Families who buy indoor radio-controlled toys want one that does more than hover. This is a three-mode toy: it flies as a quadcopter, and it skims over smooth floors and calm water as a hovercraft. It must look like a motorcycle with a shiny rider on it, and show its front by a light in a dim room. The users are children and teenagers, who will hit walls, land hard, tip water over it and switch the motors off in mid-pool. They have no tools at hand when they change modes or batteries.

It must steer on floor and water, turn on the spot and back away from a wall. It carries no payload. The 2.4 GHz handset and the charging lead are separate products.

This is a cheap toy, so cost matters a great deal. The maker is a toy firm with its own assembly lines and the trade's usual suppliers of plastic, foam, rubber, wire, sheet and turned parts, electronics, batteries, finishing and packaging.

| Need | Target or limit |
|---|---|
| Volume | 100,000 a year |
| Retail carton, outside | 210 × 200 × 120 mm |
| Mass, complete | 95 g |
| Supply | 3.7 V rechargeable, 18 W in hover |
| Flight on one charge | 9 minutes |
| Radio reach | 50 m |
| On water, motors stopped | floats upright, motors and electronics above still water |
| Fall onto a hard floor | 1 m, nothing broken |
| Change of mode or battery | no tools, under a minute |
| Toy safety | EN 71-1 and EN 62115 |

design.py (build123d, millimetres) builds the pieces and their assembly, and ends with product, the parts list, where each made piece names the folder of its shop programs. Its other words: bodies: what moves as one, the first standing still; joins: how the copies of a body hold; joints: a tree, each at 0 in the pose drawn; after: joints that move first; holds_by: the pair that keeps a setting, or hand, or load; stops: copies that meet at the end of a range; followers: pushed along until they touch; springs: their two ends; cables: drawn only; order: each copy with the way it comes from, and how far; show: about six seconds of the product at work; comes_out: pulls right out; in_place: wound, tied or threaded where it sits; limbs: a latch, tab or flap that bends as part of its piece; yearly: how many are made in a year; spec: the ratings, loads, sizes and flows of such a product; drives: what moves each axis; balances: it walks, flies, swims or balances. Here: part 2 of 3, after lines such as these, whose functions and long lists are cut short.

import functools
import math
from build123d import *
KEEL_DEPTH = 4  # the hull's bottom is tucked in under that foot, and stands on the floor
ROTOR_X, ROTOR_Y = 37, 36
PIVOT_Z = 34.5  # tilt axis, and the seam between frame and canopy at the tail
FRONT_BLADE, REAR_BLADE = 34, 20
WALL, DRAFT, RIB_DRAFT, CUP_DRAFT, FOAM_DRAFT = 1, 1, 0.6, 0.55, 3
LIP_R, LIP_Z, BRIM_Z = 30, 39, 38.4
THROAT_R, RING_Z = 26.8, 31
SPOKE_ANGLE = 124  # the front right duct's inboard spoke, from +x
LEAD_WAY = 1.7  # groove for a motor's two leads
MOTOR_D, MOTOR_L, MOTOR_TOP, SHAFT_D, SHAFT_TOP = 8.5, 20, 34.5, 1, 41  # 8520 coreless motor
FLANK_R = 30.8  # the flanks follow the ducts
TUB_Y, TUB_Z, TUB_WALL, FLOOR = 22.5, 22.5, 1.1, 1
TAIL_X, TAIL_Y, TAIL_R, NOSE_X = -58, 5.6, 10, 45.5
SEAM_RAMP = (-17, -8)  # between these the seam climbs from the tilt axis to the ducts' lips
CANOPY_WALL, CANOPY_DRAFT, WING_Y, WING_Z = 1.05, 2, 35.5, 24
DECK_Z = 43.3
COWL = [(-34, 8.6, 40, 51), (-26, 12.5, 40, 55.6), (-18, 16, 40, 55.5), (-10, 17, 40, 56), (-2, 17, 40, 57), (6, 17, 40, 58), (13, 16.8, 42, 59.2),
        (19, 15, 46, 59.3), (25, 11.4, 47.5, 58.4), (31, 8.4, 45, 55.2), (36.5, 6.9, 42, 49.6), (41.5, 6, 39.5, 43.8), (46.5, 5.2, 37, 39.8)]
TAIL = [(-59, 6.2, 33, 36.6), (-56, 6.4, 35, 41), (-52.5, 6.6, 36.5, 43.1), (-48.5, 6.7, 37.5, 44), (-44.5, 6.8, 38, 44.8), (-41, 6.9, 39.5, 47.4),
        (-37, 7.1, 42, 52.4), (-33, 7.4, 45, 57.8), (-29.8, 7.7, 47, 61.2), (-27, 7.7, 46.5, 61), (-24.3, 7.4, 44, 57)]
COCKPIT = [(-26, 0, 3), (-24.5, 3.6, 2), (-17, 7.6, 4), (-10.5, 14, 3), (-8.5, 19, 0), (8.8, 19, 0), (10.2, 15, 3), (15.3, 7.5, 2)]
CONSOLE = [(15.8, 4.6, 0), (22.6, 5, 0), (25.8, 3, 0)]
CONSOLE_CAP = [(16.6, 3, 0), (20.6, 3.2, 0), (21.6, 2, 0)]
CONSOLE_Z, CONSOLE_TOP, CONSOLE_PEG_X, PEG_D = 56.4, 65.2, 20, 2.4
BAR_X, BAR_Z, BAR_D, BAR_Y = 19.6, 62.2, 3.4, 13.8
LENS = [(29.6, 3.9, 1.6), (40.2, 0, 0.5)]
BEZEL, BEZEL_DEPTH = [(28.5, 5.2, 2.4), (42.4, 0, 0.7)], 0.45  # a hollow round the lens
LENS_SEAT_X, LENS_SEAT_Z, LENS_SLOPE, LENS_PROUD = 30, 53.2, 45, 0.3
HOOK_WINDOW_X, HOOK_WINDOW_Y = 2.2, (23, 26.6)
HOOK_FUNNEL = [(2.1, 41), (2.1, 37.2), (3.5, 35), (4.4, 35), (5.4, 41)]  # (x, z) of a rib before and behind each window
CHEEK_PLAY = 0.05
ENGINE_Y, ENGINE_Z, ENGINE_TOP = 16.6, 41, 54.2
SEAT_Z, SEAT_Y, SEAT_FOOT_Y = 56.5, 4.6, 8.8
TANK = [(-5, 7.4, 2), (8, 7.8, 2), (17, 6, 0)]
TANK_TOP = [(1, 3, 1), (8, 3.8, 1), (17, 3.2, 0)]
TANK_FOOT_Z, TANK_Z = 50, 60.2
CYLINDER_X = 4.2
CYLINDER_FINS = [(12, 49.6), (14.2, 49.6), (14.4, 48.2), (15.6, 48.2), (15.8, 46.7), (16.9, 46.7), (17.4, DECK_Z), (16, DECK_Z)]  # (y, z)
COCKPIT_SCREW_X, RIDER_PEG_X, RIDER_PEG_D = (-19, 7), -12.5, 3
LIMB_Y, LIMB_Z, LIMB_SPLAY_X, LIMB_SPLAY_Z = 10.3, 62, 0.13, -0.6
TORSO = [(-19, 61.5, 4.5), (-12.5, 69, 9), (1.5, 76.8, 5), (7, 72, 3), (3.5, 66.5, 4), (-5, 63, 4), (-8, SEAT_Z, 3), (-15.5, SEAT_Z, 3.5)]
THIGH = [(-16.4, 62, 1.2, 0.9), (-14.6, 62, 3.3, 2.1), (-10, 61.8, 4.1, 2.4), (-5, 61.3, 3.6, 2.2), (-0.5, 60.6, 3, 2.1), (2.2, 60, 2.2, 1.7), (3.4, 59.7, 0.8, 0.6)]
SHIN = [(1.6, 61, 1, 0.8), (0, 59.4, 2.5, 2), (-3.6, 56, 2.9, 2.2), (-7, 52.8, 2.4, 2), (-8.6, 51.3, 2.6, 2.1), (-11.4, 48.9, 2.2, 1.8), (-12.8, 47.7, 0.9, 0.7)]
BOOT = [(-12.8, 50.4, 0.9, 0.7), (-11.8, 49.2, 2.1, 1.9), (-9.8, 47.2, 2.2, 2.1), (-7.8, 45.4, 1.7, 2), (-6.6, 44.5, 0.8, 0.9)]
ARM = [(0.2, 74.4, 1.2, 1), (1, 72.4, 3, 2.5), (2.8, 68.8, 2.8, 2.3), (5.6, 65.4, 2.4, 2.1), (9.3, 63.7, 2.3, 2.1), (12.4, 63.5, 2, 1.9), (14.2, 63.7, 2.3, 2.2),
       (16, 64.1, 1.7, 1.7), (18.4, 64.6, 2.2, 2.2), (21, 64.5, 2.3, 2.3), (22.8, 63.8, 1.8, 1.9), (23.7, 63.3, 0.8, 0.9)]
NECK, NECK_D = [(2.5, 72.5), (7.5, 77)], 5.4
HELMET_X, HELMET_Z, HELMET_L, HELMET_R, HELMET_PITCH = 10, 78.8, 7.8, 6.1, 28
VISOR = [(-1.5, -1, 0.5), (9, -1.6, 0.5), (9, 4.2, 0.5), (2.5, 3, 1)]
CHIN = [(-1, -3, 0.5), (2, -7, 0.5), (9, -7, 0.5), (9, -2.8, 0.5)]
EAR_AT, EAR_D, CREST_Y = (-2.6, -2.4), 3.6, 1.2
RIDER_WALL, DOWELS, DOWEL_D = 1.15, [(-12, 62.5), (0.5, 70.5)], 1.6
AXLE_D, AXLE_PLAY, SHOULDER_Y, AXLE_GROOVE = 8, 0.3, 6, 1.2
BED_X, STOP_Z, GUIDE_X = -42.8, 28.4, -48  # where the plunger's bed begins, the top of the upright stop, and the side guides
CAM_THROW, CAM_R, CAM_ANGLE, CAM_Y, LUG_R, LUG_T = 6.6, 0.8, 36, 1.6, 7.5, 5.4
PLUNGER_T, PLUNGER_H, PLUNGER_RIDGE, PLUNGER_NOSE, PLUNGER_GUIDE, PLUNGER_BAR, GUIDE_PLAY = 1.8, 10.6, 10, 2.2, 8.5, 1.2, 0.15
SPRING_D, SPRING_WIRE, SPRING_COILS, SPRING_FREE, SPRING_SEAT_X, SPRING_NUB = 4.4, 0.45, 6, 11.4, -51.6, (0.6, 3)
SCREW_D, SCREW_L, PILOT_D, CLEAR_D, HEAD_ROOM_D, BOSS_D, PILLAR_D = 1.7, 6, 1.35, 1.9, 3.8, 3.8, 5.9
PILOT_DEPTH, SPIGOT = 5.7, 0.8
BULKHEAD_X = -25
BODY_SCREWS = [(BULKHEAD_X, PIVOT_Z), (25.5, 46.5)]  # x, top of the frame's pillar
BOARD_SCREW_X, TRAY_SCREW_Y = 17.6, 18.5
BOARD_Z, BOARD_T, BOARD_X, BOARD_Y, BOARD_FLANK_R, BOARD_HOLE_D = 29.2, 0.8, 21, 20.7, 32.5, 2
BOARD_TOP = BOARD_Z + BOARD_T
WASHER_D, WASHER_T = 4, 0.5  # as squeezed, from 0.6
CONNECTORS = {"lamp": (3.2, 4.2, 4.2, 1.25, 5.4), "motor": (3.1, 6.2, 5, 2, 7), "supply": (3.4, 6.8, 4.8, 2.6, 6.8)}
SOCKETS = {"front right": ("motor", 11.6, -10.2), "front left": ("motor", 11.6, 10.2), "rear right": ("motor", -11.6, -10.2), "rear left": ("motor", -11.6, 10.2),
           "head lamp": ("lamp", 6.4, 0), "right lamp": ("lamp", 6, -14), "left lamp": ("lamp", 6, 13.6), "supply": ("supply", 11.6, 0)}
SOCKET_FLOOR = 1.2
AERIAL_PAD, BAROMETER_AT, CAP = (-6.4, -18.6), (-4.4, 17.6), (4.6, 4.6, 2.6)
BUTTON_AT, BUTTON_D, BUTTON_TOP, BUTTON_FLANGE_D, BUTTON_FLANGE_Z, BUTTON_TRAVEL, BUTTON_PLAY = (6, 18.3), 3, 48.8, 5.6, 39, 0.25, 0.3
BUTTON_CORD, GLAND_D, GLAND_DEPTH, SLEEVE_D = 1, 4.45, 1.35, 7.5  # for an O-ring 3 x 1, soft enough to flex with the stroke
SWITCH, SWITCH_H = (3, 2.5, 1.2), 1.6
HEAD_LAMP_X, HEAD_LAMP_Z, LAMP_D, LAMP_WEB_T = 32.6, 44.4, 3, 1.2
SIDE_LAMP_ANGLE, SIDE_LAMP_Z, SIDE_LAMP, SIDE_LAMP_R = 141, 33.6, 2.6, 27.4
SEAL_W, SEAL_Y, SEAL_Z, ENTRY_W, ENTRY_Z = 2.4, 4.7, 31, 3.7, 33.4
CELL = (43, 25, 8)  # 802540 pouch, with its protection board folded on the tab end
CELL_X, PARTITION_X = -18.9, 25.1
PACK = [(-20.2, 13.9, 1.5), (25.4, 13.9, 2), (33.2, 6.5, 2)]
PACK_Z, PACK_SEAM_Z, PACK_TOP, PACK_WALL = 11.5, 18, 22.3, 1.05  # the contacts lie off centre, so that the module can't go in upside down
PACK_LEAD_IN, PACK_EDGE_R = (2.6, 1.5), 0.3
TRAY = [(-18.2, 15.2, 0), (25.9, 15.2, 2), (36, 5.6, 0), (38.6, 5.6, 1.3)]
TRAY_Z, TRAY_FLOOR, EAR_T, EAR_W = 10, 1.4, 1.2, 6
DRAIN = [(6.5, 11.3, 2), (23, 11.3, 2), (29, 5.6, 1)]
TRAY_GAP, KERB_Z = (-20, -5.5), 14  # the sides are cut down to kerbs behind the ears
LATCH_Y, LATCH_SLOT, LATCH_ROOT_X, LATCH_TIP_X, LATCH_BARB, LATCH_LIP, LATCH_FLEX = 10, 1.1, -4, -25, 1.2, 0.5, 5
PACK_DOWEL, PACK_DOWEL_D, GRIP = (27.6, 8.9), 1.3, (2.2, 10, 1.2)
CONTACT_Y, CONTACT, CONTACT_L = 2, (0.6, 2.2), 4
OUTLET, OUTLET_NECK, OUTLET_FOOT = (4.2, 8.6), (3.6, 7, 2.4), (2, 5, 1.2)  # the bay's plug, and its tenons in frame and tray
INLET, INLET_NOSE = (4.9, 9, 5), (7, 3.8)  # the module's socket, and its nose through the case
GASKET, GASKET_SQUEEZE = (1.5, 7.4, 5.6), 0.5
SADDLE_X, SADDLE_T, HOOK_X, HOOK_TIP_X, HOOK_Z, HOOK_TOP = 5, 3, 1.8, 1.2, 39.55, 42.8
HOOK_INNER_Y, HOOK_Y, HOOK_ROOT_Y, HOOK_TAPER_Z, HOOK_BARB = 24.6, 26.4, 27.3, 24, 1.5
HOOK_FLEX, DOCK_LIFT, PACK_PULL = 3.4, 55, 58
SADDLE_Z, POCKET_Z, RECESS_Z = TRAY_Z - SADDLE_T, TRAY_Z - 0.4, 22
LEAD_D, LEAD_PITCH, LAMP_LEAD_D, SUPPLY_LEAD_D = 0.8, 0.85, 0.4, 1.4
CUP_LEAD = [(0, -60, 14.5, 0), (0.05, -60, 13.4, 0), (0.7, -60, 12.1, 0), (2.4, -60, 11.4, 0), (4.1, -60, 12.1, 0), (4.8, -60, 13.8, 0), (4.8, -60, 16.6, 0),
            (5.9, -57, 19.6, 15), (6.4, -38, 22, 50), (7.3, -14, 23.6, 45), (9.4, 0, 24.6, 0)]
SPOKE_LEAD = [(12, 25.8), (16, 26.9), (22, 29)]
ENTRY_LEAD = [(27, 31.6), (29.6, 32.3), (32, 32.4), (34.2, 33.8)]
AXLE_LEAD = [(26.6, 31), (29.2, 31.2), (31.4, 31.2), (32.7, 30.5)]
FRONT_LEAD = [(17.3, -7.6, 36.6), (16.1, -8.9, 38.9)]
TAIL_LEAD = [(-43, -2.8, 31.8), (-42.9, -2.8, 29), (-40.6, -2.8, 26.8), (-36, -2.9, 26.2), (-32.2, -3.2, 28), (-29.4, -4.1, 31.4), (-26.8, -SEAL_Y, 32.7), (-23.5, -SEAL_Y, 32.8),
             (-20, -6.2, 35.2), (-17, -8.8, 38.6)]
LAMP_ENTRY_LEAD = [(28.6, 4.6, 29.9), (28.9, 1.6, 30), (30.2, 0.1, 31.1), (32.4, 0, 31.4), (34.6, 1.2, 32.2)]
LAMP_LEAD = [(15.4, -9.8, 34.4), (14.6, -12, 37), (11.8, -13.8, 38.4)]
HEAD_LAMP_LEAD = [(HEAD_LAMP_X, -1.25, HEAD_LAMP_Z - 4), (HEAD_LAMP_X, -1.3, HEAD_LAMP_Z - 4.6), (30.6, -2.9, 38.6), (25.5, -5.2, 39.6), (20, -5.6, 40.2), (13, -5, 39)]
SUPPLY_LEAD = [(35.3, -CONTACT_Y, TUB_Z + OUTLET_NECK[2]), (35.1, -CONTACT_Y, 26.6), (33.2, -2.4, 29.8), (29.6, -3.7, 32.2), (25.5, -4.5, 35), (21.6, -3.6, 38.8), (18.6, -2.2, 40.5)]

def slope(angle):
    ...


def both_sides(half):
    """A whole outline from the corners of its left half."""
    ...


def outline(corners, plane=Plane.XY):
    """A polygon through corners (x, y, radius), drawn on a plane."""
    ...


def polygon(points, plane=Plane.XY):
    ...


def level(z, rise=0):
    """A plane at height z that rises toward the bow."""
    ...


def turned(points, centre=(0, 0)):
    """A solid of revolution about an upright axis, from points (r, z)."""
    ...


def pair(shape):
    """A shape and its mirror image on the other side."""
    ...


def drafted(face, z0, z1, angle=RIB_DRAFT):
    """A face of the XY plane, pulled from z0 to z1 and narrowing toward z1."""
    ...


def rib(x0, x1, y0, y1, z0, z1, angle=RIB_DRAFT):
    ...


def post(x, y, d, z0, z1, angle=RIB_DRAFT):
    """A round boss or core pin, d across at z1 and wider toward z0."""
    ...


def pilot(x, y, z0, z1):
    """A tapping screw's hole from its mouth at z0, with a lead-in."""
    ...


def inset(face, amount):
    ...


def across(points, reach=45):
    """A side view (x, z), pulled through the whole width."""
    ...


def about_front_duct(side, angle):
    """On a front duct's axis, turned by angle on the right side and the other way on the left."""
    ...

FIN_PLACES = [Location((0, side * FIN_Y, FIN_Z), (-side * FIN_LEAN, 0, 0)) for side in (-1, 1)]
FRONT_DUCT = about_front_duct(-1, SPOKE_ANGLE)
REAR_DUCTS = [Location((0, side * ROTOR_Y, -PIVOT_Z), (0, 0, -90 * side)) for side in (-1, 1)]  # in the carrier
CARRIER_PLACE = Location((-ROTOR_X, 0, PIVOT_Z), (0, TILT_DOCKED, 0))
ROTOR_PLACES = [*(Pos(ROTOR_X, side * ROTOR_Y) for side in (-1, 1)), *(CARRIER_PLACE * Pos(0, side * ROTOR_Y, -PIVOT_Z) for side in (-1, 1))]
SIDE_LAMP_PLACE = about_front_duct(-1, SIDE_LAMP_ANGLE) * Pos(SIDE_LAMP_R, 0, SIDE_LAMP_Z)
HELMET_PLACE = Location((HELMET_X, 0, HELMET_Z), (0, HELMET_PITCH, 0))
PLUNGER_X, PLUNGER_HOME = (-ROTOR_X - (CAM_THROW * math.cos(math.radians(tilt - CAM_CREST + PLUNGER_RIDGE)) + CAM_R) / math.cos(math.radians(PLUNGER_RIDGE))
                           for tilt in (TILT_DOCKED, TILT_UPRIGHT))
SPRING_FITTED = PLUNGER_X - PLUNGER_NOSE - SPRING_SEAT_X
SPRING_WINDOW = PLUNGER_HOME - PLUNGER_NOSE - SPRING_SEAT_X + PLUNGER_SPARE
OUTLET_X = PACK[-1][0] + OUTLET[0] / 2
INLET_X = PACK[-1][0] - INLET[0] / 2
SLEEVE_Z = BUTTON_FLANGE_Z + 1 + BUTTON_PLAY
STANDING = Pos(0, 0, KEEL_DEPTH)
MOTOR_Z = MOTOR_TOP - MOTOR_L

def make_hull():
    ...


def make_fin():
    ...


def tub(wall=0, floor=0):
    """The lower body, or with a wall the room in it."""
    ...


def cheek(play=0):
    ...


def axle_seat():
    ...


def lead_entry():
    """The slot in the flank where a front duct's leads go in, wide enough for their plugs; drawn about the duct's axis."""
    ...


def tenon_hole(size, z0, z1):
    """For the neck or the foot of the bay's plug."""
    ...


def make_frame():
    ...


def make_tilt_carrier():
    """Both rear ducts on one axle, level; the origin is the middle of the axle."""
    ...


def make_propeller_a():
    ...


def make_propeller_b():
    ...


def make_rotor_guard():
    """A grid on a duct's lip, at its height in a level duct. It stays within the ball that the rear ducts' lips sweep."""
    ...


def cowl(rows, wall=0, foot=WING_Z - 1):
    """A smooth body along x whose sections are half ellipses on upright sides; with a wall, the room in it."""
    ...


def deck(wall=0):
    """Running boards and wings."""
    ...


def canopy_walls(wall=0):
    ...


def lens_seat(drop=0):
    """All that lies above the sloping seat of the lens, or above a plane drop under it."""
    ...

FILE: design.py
@functools.cache
def canopy_skin():
    with BuildPart() as skin:
        add([cowl(COWL), cowl(TAIL, foot=WING_Z - 4), deck()])
        add(canopy_walls(), mode=Mode.INTERSECT)
        add(drafted(inset(outline(both_sides(COCKPIT)), -0.3), 62, DECK_Z, DRAFT), mode=Mode.SUBTRACT)
        add(drafted(inset(outline(both_sides([(14, 4.5, 0), *CONSOLE[1:]])), -0.1), 62, CONSOLE_Z), mode=Mode.SUBTRACT)
        add(drafted(inset(outline(both_sides(LENS)), -0.1), 60, 40) & lens_seat(), mode=Mode.SUBTRACT)
        add(drafted(outline(both_sides(BEZEL)), 60, 40, DRAFT) - Pos(0, 0, -BEZEL_DEPTH) * cowl(COWL), mode=Mode.SUBTRACT)
    return skin.part


@functools.cache
def canopy_room(wall=CANOPY_WALL):
    with BuildPart() as room:
        add([cowl(COWL, wall), cowl(TAIL, wall, WING_Z - 4), deck(wall)])
        add(canopy_walls(wall), mode=Mode.INTERSECT)
        under_cockpit = [(COCKPIT[0][0] - wall - 0.3, 21, 0), (12 + wall, 21, 0), (COCKPIT[-1][0] + wall + 0.3, 7, 0)]
        add(drafted(outline(both_sides(under_cockpit)), 64, DECK_Z - wall, DRAFT), mode=Mode.SUBTRACT)
        add(rib(10, LENS_SEAT_X, -12, 12, 64, CONSOLE_Z - wall), mode=Mode.SUBTRACT)
        add(lens_seat(wall / math.cos(math.radians(LENS_SLOPE))), mode=Mode.SUBTRACT)
    return room.part


def under_seam():
    """The frame's share of the body."""
    return across([(TAIL_X - 2, 10), (NOSE_X + 3, 10), (NOSE_X + 3, LIP_Z), (SEAM_RAMP[1] - 0.3, LIP_Z), (SEAM_RAMP[0] - 0.3, PIVOT_Z), (TAIL_X - 2, PIVOT_Z)], TUB_Y + 0.2)


def hook_windows():
    return pair(rib(-HOOK_WINDOW_X, HOOK_WINDOW_X, *HOOK_WINDOW_Y, DECK_Z, 37.2))


def canopy_bores():
    """What is pierced from above."""
    return [*hook_windows(), post(CONSOLE_PEG_X, 0, PEG_D + 0.1, CONSOLE_Z + 1, CONSOLE_Z - CANOPY_WALL - 0.1),
            *(post(x, 0, CLEAR_D, DECK_Z + 1, DECK_Z - CANOPY_WALL - 0.1) for x in COCKPIT_SCREW_X)]


def canopy_cores():
    """What is pierced from below: the head lamp's bore with its lead-in, and the button's with the gland for its ring."""
    r, collar = LAMP_D / 2 + 0.1, HEAD_LAMP_Z + 1
    return [turned([(0, HEAD_LAMP_Z), (r + 0.3, HEAD_LAMP_Z), (r + 0.3, collar), (r + 0.08, collar + 0.4), (r, LENS_SEAT_Z + 0.3), (0, LENS_SEAT_Z + 0.3)], (HEAD_LAMP_X, 0)),
            post(*BUTTON_AT, BUTTON_D + 0.2, BUTTON_FLANGE_Z, DECK_Z + 1), post(*BUTTON_AT, GLAND_D, BUTTON_FLANGE_Z, SLEEVE_Z + GLAND_DEPTH)]


def make_canopy():
    lid = PIVOT_Z + PLUNGER_H / 2 + GUIDE_PLAY
    hook_lane = rib(-6, 6, HOOK_INNER_Y + 0.3, HOOK_Y - 0.2, DECK_Z, PIVOT_Z)
    with BuildPart() as inside:
        add([post(x, 0, BOSS_D, 60, z - SPIGOT) for x, z in BODY_SCREWS])
        add(rib(BULKHEAD_X - 0.65, BULKHEAD_X + 0.65, -10, 10, DECK_Z, PIVOT_Z))
        add(pair(rib(-12, 12, TUB_Y - TUB_WALL, TUB_Y, DECK_Z, PIVOT_Z).cut(under_seam())))
        # Funnels that lead the hooks into their windows
        add([guide for way in (-1, 1) for guide in pair(across([(way * x, z) for x, z in HOOK_FUNNEL]) & hook_lane)])
        # Ribs that hold the plunger down, and that stop the ducts level
        add(rib(SPRING_SEAT_X - 1, BED_X, -0.7, 0.7, 50, lid))
        add(rib(-ROTOR_X + AXLE_D / 2 + 0.2, BULKHEAD_X, -0.9, 0.9, 62, PIVOT_Z + LUG_T / 2))
        # Collar that comes down over the head lamp, sleeve for the button
        add(post(HEAD_LAMP_X, 0, LAMP_D + 2.6, 56, HEAD_LAMP_Z + 1))
        add(post(*BUTTON_AT, SLEEVE_D, DECK_Z, SLEEVE_Z))
        add(canopy_room(CANOPY_WALL / 2), mode=Mode.INTERSECT)
    with BuildPart() as canopy:
        add(canopy_skin())
        add(canopy_room(), mode=Mode.SUBTRACT)
        add([under_seam(), cheek(CHEEK_PLAY)], mode=Mode.SUBTRACT)
        add(inside.part)
        add([axle_seat(), *canopy_bores()], mode=Mode.SUBTRACT)
        add([pilot(x, 0, z - SPIGOT, z - SPIGOT + PILOT_DEPTH) for x, z in BODY_SCREWS], mode=Mode.SUBTRACT)
        add(canopy_cores(), mode=Mode.SUBTRACT)
    return canopy.part


def make_nose_lens():
    with BuildPart() as lens:
        add(Pos(0, 0, LENS_PROUD) * cowl(COWL))
        extrude(inset(outline(both_sides(LENS)), 0.2), 60, mode=Mode.INTERSECT)
        add(lens_seat(), mode=Mode.INTERSECT)
    return lens.part


def cockpit_body(wall=0):
    """Engine cover, seat and tank; with a wall, the room under them."""
    with BuildPart() as part:
        with BuildSketch(Plane.YZ):
            with Locations((0, ENGINE_Z)):
                Ellipse(ENGINE_Y - wall, ENGINE_TOP - ENGINE_Z - wall)
        extrude(amount=28, both=True)
        seat = [(SEAT_FOOT_Y + 2 - wall, DECK_Z - 1, 0), (SEAT_FOOT_Y - wall, 53 - wall / 2, 1), (SEAT_Y - wall / 3, SEAT_Z - wall, 2)]
        extrude(outline(seat + [(-y, z, r) for y, z, r in reversed(seat)], Plane.YZ.offset(-wall)), -28)
        loft([outline([(x + wall * (x < 5), y - math.copysign(wall * 1.1, y), r) for x, y, r in both_sides(half)], level(z - wall * (z == TANK_Z)))
              for half, z in ((TANK, TANK_FOOT_Z), (TANK_TOP, TANK_Z))], ruled=True)
        add(drafted(inset(outline(both_sides(COCKPIT)), 0.15 + wall), DECK_Z, 62, DRAFT), mode=Mode.INTERSECT)
    return part.part


def make_cockpit():
    with BuildPart() as cockpit:
        add(cockpit_body())
        add(pair(Pos(-CYLINDER_X) * Solid.extrude(polygon(CYLINDER_FINS, Plane.YZ), (2 * CYLINDER_X, 0, 0)) & rib(-CYLINDER_X + 0.05, CYLINDER_X - 0.05, 0, 20, DECK_Z, 52, 2)))
        add(cockpit_body(WALL), mode=Mode.SUBTRACT)
        add([post(x, 0, BOSS_D, TANK_Z, DECK_Z) & cockpit_body(WALL / 2) for x in COCKPIT_SCREW_X])
        add([pilot(x, 0, DECK_Z, DECK_Z + PILOT_DEPTH) for x in COCKPIT_SCREW_X], mode=Mode.SUBTRACT)
        add(post(RIDER_PEG_X, 0, RIDER_PEG_D + 0.1, SEAT_Z - 2, SEAT_Z + 0.1), mode=Mode.SUBTRACT)
    return cockpit.part


def make_handlebar():
    with BuildPart() as handlebar:
        add(drafted(outline(both_sides(CONSOLE)), BAR_Z, CONSOLE_Z, DRAFT))
        loft([outline(both_sides(CONSOLE), level(BAR_Z)), outline(both_sides(CONSOLE_CAP), level(CONSOLE_TOP))], ruled=True)
        with Locations((BAR_X, 0, BAR_Z)):
            Cylinder(BAR_D / 2, 2 * BAR_Y, rotation=(90, 0, 0))
        fillet(handlebar.edges().filter_by(GeomType.CIRCLE).filter_by(lambda edge: abs(edge.center().Y) > BAR_Y - 0.1), 0.8)
        add(drafted(inset(outline(both_sides(CONSOLE)), WALL + 0.1), CONSOLE_Z, BAR_Z + 0.3, DRAFT), mode=Mode.SUBTRACT)
        add(post(CONSOLE_PEG_X, 0, PEG_D - 0.1, BAR_Z + 0.5, CONSOLE_Z - 2))
    return handlebar.part


def limb_y(x, z):
    return LIMB_Y + LIMB_SPLAY_X * x + LIMB_SPLAY_Z * (z - LIMB_Z)


def on_limb_plane(x, z, out=0):
    return Vector(x, limb_y(x, z) + out, z)


def limb(rows):
    """A loft through oval sections that are widest in the limb plane."""
    sections = []
    for k, (x, z, wide, thick) in enumerate(rows):
        before, after = rows[max(k - 1, 0)], rows[min(k + 1, len(rows) - 1)]
        side = Vector(before[1] - after[1], after[0] - before[0]).normalized() * wide
        turns = [math.radians(a) for a in range(-90, 270, 45)]
        sections.append(Wire(Edge.make_spline([on_limb_plane(x + side.X * math.cos(a), z + side.Y * math.cos(a), thick * math.sin(a)) for a in turns],
                                              periodic=True, parameters=list(range(9)))))
    return Solid.make_loft(sections)


def torso(wall=0):
    """The left half of the trunk: upright sides up to the limb plane, and a dome over it."""
    rim = inset(outline(TORSO), wall).outer_wire()
    points = [rim @ (k / 40) for k in range(40)]
    middle = sum(points, Vector()) / len(points)

    def closed(through):
        return Wire(Edge.make_spline(through, periodic=True, parameters=list(range(41))))

    def ring(size, out):
        return closed([on_limb_plane(*tuple(middle + (p - middle) * size)[:2], out - wall) for p in points])

    # Inside and outside are both drafted toward the seam.
    outward = [(points[(k + 1) % 40] - points[k - 1]).cross(Vector(0, 0, 1)).normalized() for k in range(40)]
    way = math.copysign(1, outward[0].dot(points[0] - middle)) * (1 if wall else -1)
    seam = [p + normal * way * limb_y(p.X, p.Y) * slope(0.75) for p, normal in zip(points, outward)]
    sides = Solid.make_loft([closed([Vector(p.X, -wall, p.Y) for p in seam]), ring(1, 0)], ruled=True)
    return sides.fuse(Solid.make_loft([ring(1, 0), ring(0.94, 0.9), ring(0.78, 1.7), ring(0.55, 2.2), ring(0.25, 2.45)]))


def helmet_shell(grow=0):
    """An egg along x, about its middle."""
    with BuildPart() as egg:
        Sphere(HELMET_R + grow, rotation=(90, 0, 200))
        scale(by=((HELMET_L + grow) / (HELMET_R + grow), 1, 1))
    return egg.part


def helmet():
    with BuildPart() as part:
        add(helmet_shell())
        for patch, proud in ((VISOR, 0.45), (CHIN, 0.6)):
            add(helmet_shell(proud) & Plane.XZ * drafted(outline(patch), 0.5, -9, DRAFT))
        add(helmet_shell(0.3) & across([(-10, 0), (0, 0), (3.5, 8), (-10, 8)], CREST_Y))
        add(Solid.make_cone(EAR_D / 2 + 0.3, EAR_D / 2, 3, Plane((EAR_AT[0], HELMET_R - 3.1, EAR_AT[1]), z_dir=(0, 1, 0))))
    return HELMET_PLACE * part.part


def along_y(x, z, d, y0, y1):
    """A peg or its hole across the rider, d across at y1 and wider toward y0."""
    return Solid.make_cone(d / 2 + abs(y1 - y0) * slope(DRAFT), d / 2, abs(y1 - y0), Plane((x, y0, z), z_dir=(0, y1 - y0, 0)))


def rider_room():
    return [torso(RIDER_WALL), HELMET_PLACE * helmet_shell(-RIDER_WALL)]


@functools.cache
def rider_half():
    with BuildPart() as half:
        add([torso(), helmet(), *(limb(rows) for rows in (THIGH, SHIN, BOOT, ARM))])
        nape, skull = (Vector(x, 0, z) for x, z in NECK)
        add(Solid.make_cylinder(NECK_D / 2, (skull - nape).length, Plane(nape, x_dir=(0, -1, 0), z_dir=skull - nape)))
        add(post(RIDER_PEG_X, 0, RIDER_PEG_D, SEAT_Z + 0.8, SEAT_Z - 2.5, 0))
        add(rider_room(), mode=Mode.SUBTRACT)
        add([along_y(x, z, DOWEL_D + 2.2, limb_y(x, z) + 3, 0) & torso(RIDER_WALL / 2) for x, z in DOWELS])
        add(along_y(BAR_X, BAR_Z, BAR_D + 0.05, 2, BAR_Y + 2), mode=Mode.SUBTRACT)
        split(bisect_by=Plane.XZ, keep=Keep.BOTTOM)
    return half.part


def make_rider_left():
    with BuildPart() as half:
        add(rider_half())
        add([along_y(x, z, DOWEL_D - 0.08, 0, -2) for x, z in DOWELS])
    return half.part


def make_rider_right():
    with BuildPart() as half:
        add(rider_half())
        add([along_y(x, z, DOWEL_D, 0, 3) for x, z in DOWELS], mode=Mode.SUBTRACT)
        mirror(about=Plane.XZ, mode=Mode.REPLACE)
    return half.part


def make_tilt_plunger():
    """A plate whose ridge, at the origin, points at the cam. The spring is captive on two nubs in its window, so that both go in without force."""
    front, rear = -PLUNGER_NOSE, -PLUNGER_NOSE - SPRING_WINDOW
    high, room, (nub_l, nub_h) = PLUNGER_H / 2, SPRING_D / 2 + 0.2, SPRING_NUB
    plate = [(rear - PLUNGER_BAR, room + 1, 0.4), (-PLUNGER_GUIDE, high, 0.5), (-high * slope(PLUNGER_RIDGE), high, 0.2), (0, 0, 0)]
    window = [(rear + nub_l, nub_h / 2 - 0.2, 0), (rear, nub_h / 2, 0), (rear, room, 0), (front, room, 0), (front, nub_h / 2, 0), (front - nub_l, nub_h / 2 - 0.2, 0)]
    with BuildPart() as plunger:
        with BuildSketch(Plane.XZ):
            add(outline(both_sides(plate)))
            add(outline(both_sides(window)), mode=Mode.SUBTRACT)
        extrude(amount=PLUNGER_T / 2, both=True)
    return plunger.part


def make_tilt_spring():
    with BuildPart() as spring:
        with BuildSketch():
            Circle(SPRING_D / 2)
            Circle(SPRING_D / 2 - SPRING_WIRE, mode=Mode.SUBTRACT)
        extrude(amount=SPRING_FITTED)
    return spring.part


def make_power_button():
    with BuildPart() as button:
        add(post(0, 0, BUTTON_D - 0.16, BUTTON_FLANGE_Z + 1, BUTTON_TOP))
        fillet(button.edges().sort_by(Axis.Z)[-1], 0.6)
        add(post(0, 0, BUTTON_FLANGE_D, BUTTON_FLANGE_Z, BUTTON_FLANGE_Z + 1))
        add(post(0, 0, BUTTON_D - 0.2, BUTTON_FLANGE_Z, BOARD_TOP + SWITCH_H, DRAFT))
    return button.part


def latch_slots():
    return pair(rib(LATCH_TIP_X, LATCH_ROOT_X, LATCH_Y, LATCH_Y + LATCH_SLOT, TRAY_Z + TRAY_FLOOR, TRAY_Z))


def tray_holes():
    """The drain, and the hole for the foot of the bay's plug."""
    return [drafted(outline(both_sides(DRAIN)), TRAY_Z + TRAY_FLOOR, TRAY_Z), tenon_hole(OUTLET_FOOT, TRAY_Z + TRAY_FLOOR, TRAY_Z)]


def tray_gap():
    x0, x1 = TRAY_GAP
    return across([(x0 - 1, TUB_Z), (x0, KERB_Z), (x1, KERB_Z), (x1 + 1, TUB_Z)], TRAY[0][1] + 0.5)


def make_battery_tray():
    floor = TRAY_Z + TRAY_FLOOR
    open_ended = [(TRAY[0][0] - 5, *TRAY[0][1:]), *TRAY[1:]]
    back = PACK[0][0] - 0.05
    with BuildPart() as tray:
        add(drafted(outline(both_sides(TRAY)), TUB_Z, TRAY_Z))
        for side in (-1, 1):
            ear = [(-EAR_W / 2, 0, 0), (EAR_W / 2, 0, 0), *((x, side * (TRAY_SCREW_Y + EAR_W / 2), 2.5) for x in (EAR_W / 2, -EAR_W / 2))]
            add(drafted(outline(ear), TUB_Z, TUB_Z - EAR_T))
        add(drafted(inset(outline(both_sides(open_ended)), WALL), TUB_Z, floor), mode=Mode.SUBTRACT)
        add([post(0, side * TRAY_SCREW_Y, CLEAR_D, TUB_Z, TUB_Z - EAR_T) for side in (-1, 1)], mode=Mode.SUBTRACT)
        add([*tray_holes(), tray_gap()], mode=Mode.SUBTRACT)
        # A tongue in the floor clicks up behind the module; its ramp runs out in a thin lip, which a module that comes in low rides up
        add(latch_slots(), mode=Mode.SUBTRACT)
        add(across([(TRAY[0][0] + 1, TRAY_Z), (TRAY[0][0] + 1, floor), (back, floor), (back - 0.05, floor + LATCH_BARB), (back - 0.8, floor + LATCH_BARB),
                    (LATCH_TIP_X, TRAY_Z + LATCH_LIP), (LATCH_TIP_X, TRAY_Z)], LATCH_Y))
        # A driver reaches the canopy's screws through the drain and through a notch in the tongue
        add(post(BULKHEAD_X, 0, HEAD_ROOM_D + 0.4, floor + LATCH_BARB, TRAY_Z), mode=Mode.SUBTRACT)
    return tray.part


def contact_notch(way):
    """The socket's nose fills it, above the seam (1) or below it (-1)."""
    half = INLET_NOSE[0] / 2 + 0.04
    return rib(PACK[-1][0] - PACK_WALL - 0.3, PACK[-1][0] + 1, -half, half, PACK_SEAM_Z, PACK_SEAM_Z + way * (INLET_NOSE[1] / 2 + 0.03))


def pack_solid(end_z, wall=0):
    """Half of the battery's case, from the seam to end_z, with a ramp under its nose; with a wall, the room in it."""
    nose, (run, rise) = PACK[-1][0], PACK_LEAD_IN
    foot = PACK_Z + wall * math.hypot(run, rise) / run
    with BuildPart() as half:
        add(drafted(inset(outline(both_sides(PACK)), wall), PACK_SEAM_Z, end_z - math.copysign(wall, end_z - PACK_SEAM_Z)))
        if not wall:
            fillet(half.faces().sort_by_distance((0, 0, end_z))[0].edges(), PACK_EDGE_R)
        add(across([(nose - 2 * run, foot - rise), (nose + run, foot - rise), (nose + run, foot + 2 * rise)]), mode=Mode.SUBTRACT)
    return half.part


def pack_shell(end_z):
    way = math.copysign(1, end_z - PACK_SEAM_Z)
    floor, socket_back = end_z - way * PACK_WALL, INLET_X - INLET[0] / 2
    with BuildPart() as inside:
        add(pair(post(*PACK_DOWEL, PACK_DOWEL_D + 2.2, floor, PACK_SEAM_Z)))
        # Ribs that carry the socket and take its push
        add(pair(rib(PARTITION_X, PACK[-1][0] - 0.5, INLET[1] / 2 - 1.3, INLET[1] / 2 - 0.1, floor, PACK_SEAM_Z + way * INLET[2] / 2)))
        add(pair(rib(PARTITION_X, socket_back, INLET[1] / 2 - 1.3, INLET[1] / 2 - 0.1, floor, PACK_SEAM_Z + way * 0.1)))
        # A partition between cell and socket; the leads pass through its gap at the seam
        add(rib(PARTITION_X - 0.55, PARTITION_X + 0.55, -INLET[1] / 2, INLET[1] / 2, floor, PACK_SEAM_Z + way * (SUPPLY_LEAD_D / 2 + 0.1)))
    with BuildPart() as shell:
        add(pack_solid(end_z))
        add(pack_solid(end_z, PACK_WALL), mode=Mode.SUBTRACT)
        add(inside.part)
        add(contact_notch(way), mode=Mode.SUBTRACT)
    return shell.part


def make_battery_base():
    with BuildPart() as base:
        add(pack_shell(PACK_Z))
        add(rib(PACK[0][0] - GRIP[0], PACK[0][0] + 0.5, -GRIP[1] / 2, GRIP[1] / 2, PACK_SEAM_Z, PACK_SEAM_Z - GRIP[2]))
        add(pair(post(*PACK_DOWEL, PACK_DOWEL_D, PACK_SEAM_Z, PACK_SEAM_Z - 2.5)), mode=Mode.SUBTRACT)
    return base.part


def make_battery_lid():
    with BuildPart() as lid:
        add(pack_shell(PACK_TOP))
        add(pair(post(*PACK_DOWEL, PACK_DOWEL_D - 0.1, PACK_SEAM_Z, PACK_SEAM_Z - 1.8)))
    return lid.part


def make_dock_saddle():
    """Two tapered hooks; their tips are chamfered all round, to find the windows in the wings."""
    barb_y, barb_top = HOOK_Y + HOOK_BARB, HOOK_Z + 0.55
    half = [(HOOK_ROOT_Y, SADDLE_Z, 2), (HOOK_ROOT_Y, HOOK_TAPER_Z, 0), (HOOK_Y, HOOK_Z - 2, 0), (HOOK_Y, HOOK_Z, 0), (barb_y, HOOK_Z, 0), (barb_y, barb_top, 0),
            (HOOK_Y - 0.3, HOOK_TOP, 0), (HOOK_INNER_Y + 0.4, HOOK_TOP, 0), (HOOK_INNER_Y, HOOK_Z - 3, 0), (HOOK_INNER_Y, TRAY_Z, 1)]
    section = outline(half + [(-y, z, r) for y, z, r in reversed(half)])
    front = [(SADDLE_X, SADDLE_Z - 1), (SADDLE_X, HOOK_TAPER_Z), (HOOK_X, HOOK_Z - 3), (HOOK_X, barb_top), (HOOK_TIP_X, HOOK_TOP)]
    with BuildPart() as saddle:
        add([Plane.YZ * drafted(section, 0, side * SADDLE_X) for side in (-1, 1)])
        add(across(front + [(-x, z) for x, z in reversed(front)]), mode=Mode.INTERSECT)
    return saddle.part


def board_outline():
    with BuildSketch() as board:
        RectangleRounded(2 * BOARD_X, 2 * BOARD_Y, 1)
        with GridLocations(2 * ROTOR_X, 2 * ROTOR_Y, 2, 2):
            Circle(BOARD_FLANK_R, mode=Mode.SUBTRACT)
    return board.sketch


def make_flight_board():
    with BuildPart() as board:
        extrude(board_outline(), BOARD_T)
        with Locations((-BOARD_SCREW_X, 0), (BOARD_SCREW_X, 0)):
            Hole(BOARD_HOLE_D / 2)
    return board.part


# Bought parts

ON_FLOOR = (Align.CENTER, Align.CENTER, Align.MIN)


def make_motor():
    """8520 coreless motor, at its height in a level duct."""
    with BuildPart() as can:
        with Locations((0, 0, MOTOR_Z)):
            Cylinder(MOTOR_D / 2, MOTOR_L, align=ON_FLOOR)
            chamfer(can.edges().sort_by(Axis.Z)[-1], 0.3)
            Cylinder(1.2, MOTOR_L + 0.8, align=ON_FLOOR)
        with Locations((0, 0, MOTOR_Z + 2)):
            Cylinder(SHAFT_D / 2 + 0.02, MOTOR_L, align=ON_FLOOR, mode=Mode.SUBTRACT)
    return can.part


def make_motor_shaft():
    with BuildPart() as shaft:
        with Locations((0, 0, MOTOR_Z + 2.05)):
            Cylinder(SHAFT_D / 2, SHAFT_TOP - MOTOR_Z - 2.05, align=ON_FLOOR)
    return shaft.part


def make_screw():
    """TAPPING 1.7x6, pan head with a cross recess."""
    with BuildPart() as screw:
        add(turned([(0, -SCREW_L), (0.15, -SCREW_L), (SCREW_D / 2, 1.36 - SCREW_L), (SCREW_D / 2, 0), (1.6, 0), (1.6, 0.82), (1.1, 1.41), (0, 1.41)]))
        with Locations((0, 0, 1.41)), PolarLocations(0, 2, angular_range=180):
            Box(1.7, 0.4, 1.4, mode=Mode.SUBTRACT)
    return screw.part


def make_board_washer():
    with BuildPart() as washer:
        Cylinder(WASHER_D / 2, WASHER_T, align=ON_FLOOR)
        Hole(CLEAR_D / 2)
    return washer.part


def make_cell():
    with BuildPart() as cell:
        Box(*CELL, align=(Align.MIN, Align.CENTER, Align.MIN))
        fillet(cell.edges().filter_by(Axis.X), 1.5)
    return cell.part

def make_battery_socket():
    """Its nose fills the notch in the case. The slots are blind, and their mouths are funnels."""
    front, (blade_t, blade_h) = INLET[0] / 2, CONTACT
    with BuildPart() as socket:
        with Locations((-front, 0, 0)):
            Box(INLET[0] - PACK_WALL - 0.05, *INLET[1:], align=(Align.MIN, Align.CENTER, Align.CENTER))
        Box(INLET[0], *INLET_NOSE)
        with Locations([(front, side * CONTACT_Y, 0) for side in (-1, 1)]):
            Box(2 * CONTACT_L + 0.4, blade_t + 0.04, blade_h + 0.3, mode=Mode.SUBTRACT)
        with BuildSketch(Plane.YZ.offset(front)):
            with Locations((-CONTACT_Y, 0), (CONTACT_Y, 0)):
                Rectangle(blade_t + 1, blade_h + 1.2)
        extrude(amount=-0.8, taper=30, mode=Mode.SUBTRACT)
    return socket.part


def make_battery_plug():
    """It stands between frame and tray with a tenon in each. Its origin is the middle of the shoulder that lies under the frame."""
    hanging, height = (Align.CENTER, Align.CENTER, Align.MAX), TUB_Z - TRAY_Z - TRAY_FLOOR
    with BuildPart() as plug:
        Box(*OUTLET, height, align=hanging)
        Box(*OUTLET_NECK, align=ON_FLOOR)
        with Locations((0, 0, -height)):
            Box(*OUTLET_FOOT, align=hanging)
        chamfer([edge for k in (0, -1) for edge in plug.faces().sort_by(Axis.Z)[k].edges()], 0.4)
        with Locations((-OUTLET[0] / 2, 0, PACK_SEAM_Z - TUB_Z)):
            Box(2 * (GASKET[0] - GASKET_SQUEEZE), *GASKET[1:], mode=Mode.SUBTRACT)
            with Locations((0, -CONTACT_Y), (0, CONTACT_Y)):
                Box(CONTACT_L, *CONTACT, align=(Align.MAX, Align.CENTER, Align.CENTER))
                Box(GASKET[0], *CONTACT, align=(Align.MIN, Align.CENTER, Align.CENTER))
        chamfer(plug.edges().group_by(Axis.X)[0], 0.2)
    return plug.part


def make_contact_gasket():
    """A pad round the blades, which the module's nose squeezes; its back is at the origin."""
    with BuildPart() as gasket:
        Box(*GASKET, align=(Align.MAX, Align.CENTER, Align.CENTER))
        with Locations((0, -CONTACT_Y), (0, CONTACT_Y)):
            Box(2 * CONTACT_L, *CONTACT, mode=Mode.SUBTRACT)
    return gasket.part


def plug_nose(kind, grip=0):
    """The keyed part of a lead's plug, at its height in the socket."""
    depth, width, _, _, mated = CONNECTORS[kind]
    with BuildPart() as nose:
        with Locations((0, 0, SOCKET_FLOOR)):
            Box(depth - 1, width - 1 + grip, mated - SOCKET_FLOOR, align=ON_FLOOR)
        with Locations((depth / 2 - 0.5, 0, SOCKET_FLOOR + 1)):
            Box(1, 1, mated - SOCKET_FLOOR - 1, align=ON_FLOOR)
    return nose.part


def make_lead_socket(kind):
    with BuildPart() as socket:
        Box(*CONNECTORS[kind][:3], align=ON_FLOOR)
        add(plug_nose(kind), mode=Mode.SUBTRACT)
    return socket.part


def make_lead_plug(kind):
    depth, width, height, _, mated = CONNECTORS[kind]
    with BuildPart() as plug:
        add(plug_nose(kind, 0.05))
        with Locations((0, 0, height + 0.2)):
            Box(depth, width, mated - height - 0.2, align=ON_FLOOR)
    return plug.part


def make_button_ring():
    """ORING 3x1"""
    with BuildPart() as ring:
        Torus((BUTTON_D + BUTTON_CORD) / 2, BUTTON_CORD / 2)
    return ring.part


def make_switch():
    with BuildPart() as switch:
        Box(*SWITCH, align=ON_FLOOR)
        with Locations((0, 0, 0.5)):
            Cylinder(0.8, 1, align=ON_FLOOR, mode=Mode.SUBTRACT)
    return switch.part


def make_switch_key():
    with BuildPart() as key:
        with Locations((0, 0, 0.5 + BUTTON_TRAVEL)):
            Cylinder(0.75, SWITCH_H - 0.5 - BUTTON_TRAVEL, align=ON_FLOOR)
    return key.part


def make_head_lamp():
    """LED 3"""
    with BuildPart() as lamp:
        Cylinder(1.9, 1, align=ON_FLOOR)
        Cylinder(LAMP_D / 2, 5.16, align=ON_FLOOR)
        fillet(lamp.edges().sort_by(Axis.Z)[-1], LAMP_D / 2 - 0.1)
        with Locations((0, -1.25, -4), (0, 1.25, -4)):
            Box(0.5, 0.5, 4, align=ON_FLOOR)
    return lamp.part


def make_side_lamp():
    """It shines along -x."""
    with BuildPart() as lamp:
        Box(SIDE_LAMP - 0.4, SIDE_LAMP, SIDE_LAMP, align=(Align.MIN, Align.CENTER, Align.CENTER))
        Sphere(SIDE_LAMP / 2 - 0.2)
    return lamp.part


def make_barometer_cap():
    with BuildPart() as cap:
        Box(*CAP, align=ON_FLOOR)
        Box(CAP[0] - 1.4, CAP[1] - 1.4, CAP[2] - 1.2, align=ON_FLOOR, mode=Mode.SUBTRACT)
    return cap.part


def make_front_seal():
    """A bead that fills the lead entry in the frame's flank and laps over it; drawn about the duct's axis."""
    floor = TUB_Z + FLOOR
    wall = FRONT_DUCT.inverse() * (tub() - tub(TUB_WALL, FLOOR))
    with BuildPart() as seal:
        inner = FLANK_R + TUB_WALL + 0.5
        add(across([(FLANK_R - 0.4, floor), (inner, floor), (inner, ENTRY_Z + 0.5), (FLANK_R + 0.7, ENTRY_Z + 0.5), (FLANK_R + 0.7, RING_Z), (FLANK_R - 0.4, RING_Z)], ENTRY_W / 2 + 0.6))
        add(wall.solid() & rib(FLANK_R - 1, FLANK_R + 3, -ENTRY_W, ENTRY_W, TUB_Z, ENTRY_Z + 1), mode=Mode.SUBTRACT)
        add(wall.solid() & lead_entry())
        with Locations((FLANK_R, 0, ENTRY_Z - 1.5)):
            Box(4, LEAD_WAY, 2, mode=Mode.SUBTRACT)  # the leads lie embedded here
    return seal.part


def make_rear_seal():
    """A bead that fills a notch in the bulkhead and laps over it."""
    with BuildPart() as seal:
        add(rib(-1, 1, -SEAL_W / 2, SEAL_W / 2, PIVOT_Z, SEAL_Z))
        add([rib(x - 0.2, x + 0.2, -SEAL_W / 2, SEAL_W / 2, PIVOT_Z, SEAL_Z - 0.6) for x in (-0.72, 0.72)])
        with Locations((0, 0, (PIVOT_Z + SEAL_Z) / 2)):
            Box(3, LEAD_WAY, 1, mode=Mode.SUBTRACT)  # the leads lie embedded here
    return seal.part


# Leads. A run is a list of (body, point) from the part to the board.

def lead(run, d, finish):
    points = [point + STANDING.position for _, point in run]
    chords = [(ahead - point).normalized() for point, ahead in zip(points, points[1:])]
    ways = [(back + ahead).normalized() for back, ahead in zip(chords[:1] + chords, chords + chords[-1:])]
    return {"d": d, "finish": f"{finish} plastic", "through": [[body, [round(v, 2) for v in point], [round(v, 3) for v in way]] for (body, _), point, way in zip(run, points, ways)]}


def placed(body, place, points):
    return [(body, (place * Pos(point)).position) for point in points]


def mirrored(run, side):
    """A run that is drawn on the right, for that side."""
    return [(body, Vector(point.X, -side * point.Y, point.Z)) for body, point in run]


def into_plug(name, pole, came_from, d):
    """The last bend, down into a plug; came_from is the way along x that a lead d thick arrives from."""
    kind, x, y = SOCKETS[name]
    *_, pitch, mated = CONNECTORS[kind]
    bend = [(came_from * 3 * d * (1 - math.cos(a)), 0, 3 * d * math.sin(a)) for a in (math.pi / 2, math.pi / 3, math.pi / 6)]
    return placed("body", Pos(x, y + pole * pitch / 2, BOARD_TOP + mated), [*bend, (0, 0, 0)])


def under_spoke(pole, way_on):
    """From the motor's end cap out through a slot of the cup, up its side, along the groove and on, about the duct's axis."""
    apart = pole * LEAD_PITCH / 2
    return [*((Rot(0, 0, angle) * Pos(r, 0, z) * Rot(-lean, 0, 0) * Pos(0, apart)).position for r, angle, z, lean in CUP_LEAD), *((r, apart, z) for r, z in SPOKE_LEAD + way_on)]


def motor_lead(name, side, pole):
    if name.startswith("front"):
        run = placed("body", FRONT_DUCT, under_spoke(pole, ENTRY_LEAD)) + placed("body", Pos(-pole * LEAD_PITCH / 4, -pole * LEAD_PITCH / 2), FRONT_LEAD)
        return mirrored(run, side) + into_plug(name, side * pole, 1, LEAD_D)
    run = placed("rear ducts", CARRIER_PLACE * REAR_DUCTS[0], under_spoke(pole, AXLE_LEAD)) + placed("body", Pos(0, pole * LEAD_PITCH / 2), TAIL_LEAD)
    return mirrored(run, side) + into_plug(name, -side * pole, -1, LEAD_D)


def side_lamp_lead(name, side, pole):
    """Both lamps and their plugs are alike: on either side plus goes to the socket's first pin, toward +y."""
    lane = -side * pole
    run = placed("body", SIDE_LAMP_PLACE, [(1.7, -lane * 0.5, -SIDE_LAMP / 2), (1.7, -lane * 0.5 - 0.2, -SIDE_LAMP / 2 - 1.2)])
    run += placed("body", FRONT_DUCT * Pos(0, lane * 0.25, lane * 0.1), LAMP_ENTRY_LEAD) + placed("body", Pos(0, lane * 0.3), LAMP_LEAD)
    return mirrored(run, side) + into_plug(name, pole, 1, 2 * LAMP_LEAD_D)


def head_lamp_lead(pole):
    return mirrored(placed("body", Pos(0, 0), HEAD_LAMP_LEAD), pole) + into_plug("head lamp", pole, 1, 2 * LAMP_LEAD_D)[1:]


def supply_lead(pole):
    return mirrored(placed("body", Pos(0, 0), SUPPLY_LEAD), pole) + into_plug("supply", pole, 1, SUPPLY_LEAD_D)


def cell_lead(pole):
    return placed("battery", Pos(0, pole * CONTACT_Y, PACK_SEAM_Z), [(CELL_X + CELL[0], 0, 0), (INLET_X - INLET[0] / 2, 0, 0)])


def copies(piece, count):
    return [f"{piece}-{k + 1}" for k in range(count)]


def socket_places(kind):
    return [Pos(x, y, BOARD_TOP) for its_kind, x, y in SOCKETS.values() if its_kind == kind]


def standing(x, y, z):
    """A point of the craft as it stands on the floor."""
    return [x, y, z + KEEL_DEPTH]


def screw_places():
    """Two each for board, cockpit, canopy and tray."""
    upward = Rot(180, 0, 0)
    return [*(Pos(side * BOARD_SCREW_X, 0, BOARD_TOP) for side in (-1, 1)),
            *(Pos(x, 0, DECK_Z - CANOPY_WALL) * upward for x in COCKPIT_SCREW_X),
            *(Pos(x, 0, z - SPIGOT - EAR_T) * upward for x, z in BODY_SCREWS),
            *(Pos(0, side * TRAY_SCREW_Y, TUB_Z - EAR_T) * upward for side in (-1, 1))]


if __name__ == "__main__":
    fin, motor, shaft, screw, washer = make_fin(), make_motor(), make_motor_shaft(), make_screw(), make_board_washer()
    propeller_a, propeller_b, guard = make_propeller_a(), make_propeller_b(), make_rotor_guard()
    sockets, plugs = ({kind: make(kind) for kind in CONNECTORS} for make in (make_lead_socket, make_lead_plug))
    side_lamp, front_seal, rear_seal = make_side_lamp(), make_front_seal(), make_rear_seal()
    assembly = Compound(children=[
        STANDING * make_hull(),  # Hull-1
        *[STANDING * place * fin for place in FIN_PLACES],  # Fin
        STANDING * make_dock_saddle(),  # Dock saddle-1
        STANDING * make_frame(),  # Frame-1
        STANDING * CARRIER_PLACE * make_tilt_carrier(),  # Tilt carrier-1
        STANDING * Pos(PLUNGER_X, 0, PIVOT_Z) * make_tilt_plunger(),  # Tilt plunger-1
        STANDING * Location((SPRING_SEAT_X, 0, PIVOT_Z), (0, 90, 0)) * make_tilt_spring(),  # Tilt spring-1
        *[STANDING * place * motor for place in ROTOR_PLACES],  # Motor
        *[STANDING * place * shaft for place in ROTOR_PLACES],  # Motor shaft
        STANDING * ROTOR_PLACES[0] * Rot(0, 0, FRONT_BLADE) * propeller_a,  # Propeller A-1
        STANDING * ROTOR_PLACES[1] * Rot(0, 0, -FRONT_BLADE) * propeller_b,  # Propeller B-1
        STANDING * ROTOR_PLACES[2] * Rot(0, 0, -REAR_BLADE) * propeller_b,  # Propeller B-2
        STANDING * ROTOR_PLACES[3] * Rot(0, 0, -REAR_BLADE) * propeller_a,  # Propeller A-2
        *[STANDING * place * guard for place in ROTOR_PLACES],  # Rotor guard
        STANDING * make_canopy(),  # Canopy-1
        STANDING * make_nose_lens(),  # Nose lens-1
        STANDING * make_cockpit(),  # Cockpit-1
        STANDING * make_handlebar(),  # Handlebar-1
        STANDING * make_rider_left(),  # Rider left-1
        STANDING * make_rider_right(),  # Rider right-1
        STANDING * Pos(0, 0, BOARD_Z) * make_flight_board(),  # Flight board-1
        *[STANDING * Pos(side * BOARD_SCREW_X, 0, BOARD_Z - WASHER_T) * washer for side in (-1, 1)],  # Board washer
        *[STANDING * place * sockets["motor"] for place in socket_places("motor")],  # Drive socket
        *[STANDING * place * plugs["motor"] for place in socket_places("motor")],  # Drive plug
        *[STANDING * place * sockets["lamp"] for place in socket_places("lamp")],  # Lead socket
        *[STANDING * place * plugs["lamp"] for place in socket_places("lamp")],  # Lead plug
        STANDING * socket_places("supply")[0] * sockets["supply"],  # Supply socket-1
        STANDING * socket_places("supply")[0] * plugs["supply"],  # Supply plug-1
        STANDING * Pos(*BAROMETER_AT, BOARD_TOP) * make_barometer_cap(),  # Barometer cap-1
        STANDING * Pos(*BUTTON_AT, BOARD_TOP) * make_switch(),  # Switch-1
        STANDING * Pos(*BUTTON_AT, BOARD_TOP) * make_switch_key(),  # Switch key-1
        STANDING * Pos(*BUTTON_AT) * make_power_button(),  # Power button-1
        STANDING * Pos(*BUTTON_AT, SLEEVE_Z + GLAND_DEPTH - BUTTON_CORD / 2) * make_button_ring(),  # Button ring-1
        STANDING * Pos(HEAD_LAMP_X, 0, HEAD_LAMP_Z) * make_head_lamp(),  # Head lamp-1
        *[STANDING * about_front_duct(side, SIDE_LAMP_ANGLE) * Pos(SIDE_LAMP_R, 0, SIDE_LAMP_Z) * side_lamp for side in (-1, 1)],  # Side lamp
        *[STANDING * about_front_duct(side, SPOKE_ANGLE) * front_seal for side in (-1, 1)],  # Front seal
        *[STANDING * Pos(BULKHEAD_X, side * SEAL_Y) * rear_seal for side in (-1, 1)],  # Rear seal
        STANDING * Pos(OUTLET_X, 0, TUB_Z) * make_battery_plug(),  # Battery plug-1
        STANDING * Pos(PACK[-1][0] + GASKET[0] - GASKET_SQUEEZE, 0, PACK_SEAM_Z) * make_contact_gasket(),  # Contact gasket-1
        STANDING * make_battery_tray(),  # Battery tray-1
        STANDING * make_battery_base(),  # Battery base-1
        STANDING * make_battery_lid(),  # Battery lid-1
        STANDING * Pos(CELL_X, 0, PACK_Z + PACK_WALL) * make_cell(),  # Cell-1
        STANDING * Pos(INLET_X, 0, PACK_SEAM_Z) * make_battery_socket(),  # Battery socket-1
        *[STANDING * place * screw for place in screw_places()],  # Screw
    ])

UP, DOWN, AFT = [0, 0, 1], [0, 0, -1], [-1, 0, 0]
ROTORS = ["front right", "front left", "rear right", "rear left"]
PROPELLERS = ["Propeller A-1", "Propeller B-1", "Propeller B-2", "Propeller A-2"]
HANDS = [1, -1, -1, 1]
LEAD_COLOURS = {1: ("white", "black"), -1: ("red", "blue")}
MOTORS, SHAFTS, GUARDS, SCREWS = copies("Motor", 4), copies("Motor shaft", 4), copies("Rotor guard", 4), copies("Screw", 8)
# Name, rating and grams a half of each kind of connector
CONNECTOR_PIECES = {"motor": ("Drive", "2 mm 2-pole pin connector BT2.0, 9 A", 0.15), "lamp": ("Lead", "1.25 mm 2-pole wire-to-board connector, 1 A", 0.05),
                    "supply": ("Supply", "2.6 mm 2-pole pin connector A30, 15 A", 0.22)}
LEAD_SOCKETS, LEAD_PLUGS = ([copy for kind, (name, _, _) in CONNECTOR_PIECES.items() for copy in copies(f"{name} {half}", len(socket_places(kind)))] for half in ("socket", "plug"))
REAR_AXIS = list(Plane(CARRIER_PLACE).z_dir)
MOTOR = "coreless DC motor 8520, 3.7 V 2.5 A, 1 mm shaft"
SWITCH_NAME = "sealed tact switch B3U-1000P, 50 mA"
UNHOOKED = {"right hook": HOOK_FLEX, "left hook": HOOK_FLEX}
BLACK_FOAM, TURQUOISE, BLUE, GUNMETAL = "#303236 plastic", "#3fdbe8 plastic", "#1880dc plastic", "#38363a plastic"


def made(name, material, finish, **more):
    return {name: {"folder": name.lower().replace(" ", "_"), "material": material, "finish": finish, **more}}


def spin(turns, hands=HANDS):
    """The four rotors' angles after so many turns."""
    return {f"{name} rotor": hand * 360 * turns for name, hand in zip(ROTORS, hands)}


def with_motors(holder, first, way):
    return [{"put": [holder]}, *({"put": [MOTORS[k], SHAFTS[k]], "from": [-v for v in way], "travel": 28} for k in (first, first + 1)),
            {"put": PROPELLERS[first:first + 2], "from": way, "travel": 10},
            {"put": GUARDS[first:first + 2], "from": way, "travel": 10}]


product = {
    "name": "Three-mode hovercraft quadcopter toy",
    "yearly": 100000,
    "balances": True,
    "pieces": {
        **made("Hull", "foam", BLACK_FOAM),  # steam-moulded EPP beads, 20 g/L
        **made("Fin", "foam", BLACK_FOAM),  # steam-moulded EPP beads
        **made("Dock saddle", "ABS", "black plastic"),
        **made("Frame", "ABS", TURQUOISE),
        **made("Tilt carrier", "ABS", TURQUOISE),
        **made("Tilt plunger", "acetal (POM)", "white plastic"),
        **made("Tilt spring", "stainless steel 304", "stainless steel"),
        **made("Propeller A", "PP", "#2396e6 plastic"),
        **made("Propeller B", "PP", "#2396e6 plastic"),
        **made("Rotor guard", "ABS", TURQUOISE),
        **made("Canopy", "ABS", BLUE),
        **made("Nose lens", "PC", "clear"),
        **made("Cockpit", "ABS", GUNMETAL),
        **made("Handlebar", "ABS", GUNMETAL),
        **made("Rider left", "ABS", "chrome"),  # vacuum metallised
        **made("Rider right", "ABS", "chrome"),  # vacuum metallised
        **made("Flight board", "FR4", "green"),
        **made("Power button", "ABS", "black plastic"),
        **made("Battery tray", "ABS", "black plastic"),
        **made("Battery base", "ABS", "black plastic"),
        **made("Battery lid", "ABS", "black plastic"),
        "Motor": {"bought": MOTOR, "material": "steel", "finish": "nickel steel", "grams": 4.75},
        "Motor shaft": {"bought": MOTOR, "material": "steel", "finish": "steel", "grams": 0.15},
        "Cell": {"bought": "lithium polymer cell 802540, 3.7 V 700 mAh 25 C, with protection circuit and thermistor", "finish": "aluminium", "grams": 16},
        "Battery socket": {"bought": "2-pole blade battery socket with closed back, 4 mm pitch, 20 A", "material": "PA6", "finish": "black plastic", "grams": 0.4},
        "Battery plug": {"bought": "2-pole blade battery plug with leads, 4 mm pitch, 20 A", "material": "PA6", "finish": "black plastic", "grams": 0.6},
        "Contact gasket": {"bought": "self-adhesive closed-cell EPDM foam pad 1.5 thick", "material": "foam", "finish": "black rubber", "grams": 0.01},
        **{f"{name} {half}": {"bought": f"{half} of a {rating}", "material": "PA6", "finish": finish, "grams": grams}
           for name, rating, grams in CONNECTOR_PIECES.values() for half, finish in (("socket", "ivory plastic"), ("plug", "white plastic"))},
        "Switch": {"bought": SWITCH_NAME, "finish": "steel", "grams": 0.02},
        "Switch key": {"bought": SWITCH_NAME, "finish": "black plastic", "grams": 0.01},
        "Button ring": {"bought": "ORING 3x1", "material": "silicone"},  # 40 Shore A
        "Head lamp": {"bought": "LED 3", "finish": "white plastic"},
        "Side lamp": {"bought": "wired 2 mm LED lamp, blue, 3 V 10 mA", "material": "epoxy", "finish": "#2040ff plastic", "grams": 0.05},
        "Barometer cap": {"bought": "self-adhesive open-cell foam cap for a pressure sensor", "material": "foam", "finish": "black plastic", "grams": 0.01},
        "Board washer": {"bought": "silicone damping washer 1.9 x 4 x 0.6", "material": "silicone", "finish": "black rubber", "grams": 0.01},
        "Front seal": {"bought": "neutral-cure silicone sealant", "material": "silicone", "finish": "clear", "grams": 0.05},
        "Rear seal": {"bought": "neutral-cure silicone sealant", "material": "silicone", "finish": "clear", "grams": 0.01},
        "Screw": {"bought": "TAPPING 1.7x6"},
    },
    "bodies": {
        "hull": ["Hull-1", "Fin-1", "Fin-2", "Dock saddle-1"],
        "body": ["Frame-1", "Canopy-1", "Nose lens-1", "Cockpit-1", "Handlebar-1", "Rider left-1", "Rider right-1", "Flight board-1", "Barometer cap-1", "Switch-1",
                 "Button ring-1", "Head lamp-1", "Battery plug-1", "Contact gasket-1", "Battery tray-1", "Tilt spring-1", *MOTORS[:2], *GUARDS[:2], *LEAD_SOCKETS, *LEAD_PLUGS, *SCREWS,
                 *copies("Board washer", 2), *copies("Side lamp", 2), *copies("Front seal", 2), *copies("Rear seal", 2)],
        "rear ducts": ["Tilt carrier-1", *MOTORS[2:], *GUARDS[2:]],
        **{f"{name} propeller": [shaft, blades] for name, shaft, blades in zip(ROTORS, SHAFTS, PROPELLERS)},
        "plunger": ["Tilt plunger-1"],
        "button": ["Power button-1", "Switch key-1"],
        "battery": ["Battery base-1", "Battery lid-1", "Cell-1", "Battery socket-1"],
    },
    "joins": [
        *([copy, "Hull-1", "glue"] for copy in ("Fin-1", "Fin-2", "Dock saddle-1")),
        *([can, holder, how] for can, holder in zip(MOTORS, ["Frame-1"] * 2 + ["Tilt carrier-1"] * 2) for how in ("snap", "press")),
        *([blades, shaft, "press"] for blades, shaft in zip(PROPELLERS, SHAFTS)),
        *([grid, holder, "glue"] for grid, holder in zip(GUARDS, ["Frame-1"] * 2 + ["Tilt carrier-1"] * 2)),
        *([copy, "Canopy-1", "glue"] for copy in ("Nose lens-1", "Handlebar-1")),
        *([copy, "Frame-1", "glue"] for copy in ("Battery plug-1", "Head lamp-1", *copies("Side lamp", 2))),  # the plug's glue only seals its neck
        ["Contact gasket-1", "Battery plug-1", "glue"],
        ["Rider left-1", "Rider right-1", "glue"], ["Rider left-1", "Cockpit-1", "glue"], ["Rider right-1", "Cockpit-1", "glue"],
        *([copy, "Flight board-1", "solder"] for copy in ("Switch-1", *LEAD_SOCKETS)),
        *([plug, socket, "press"] for plug, socket in zip(LEAD_PLUGS, LEAD_SOCKETS)),  # a friction lock that fingers undo
        ["Barometer cap-1", "Flight board-1", "glue"],
        ["Battery lid-1", "Battery base-1", "weld"],  # ultrasonic, through a ridge that melts away and isn't drawn
        ["Cell-1", "Battery base-1", "glue"], ["Battery socket-1", "Battery base-1", "glue"],
    ],
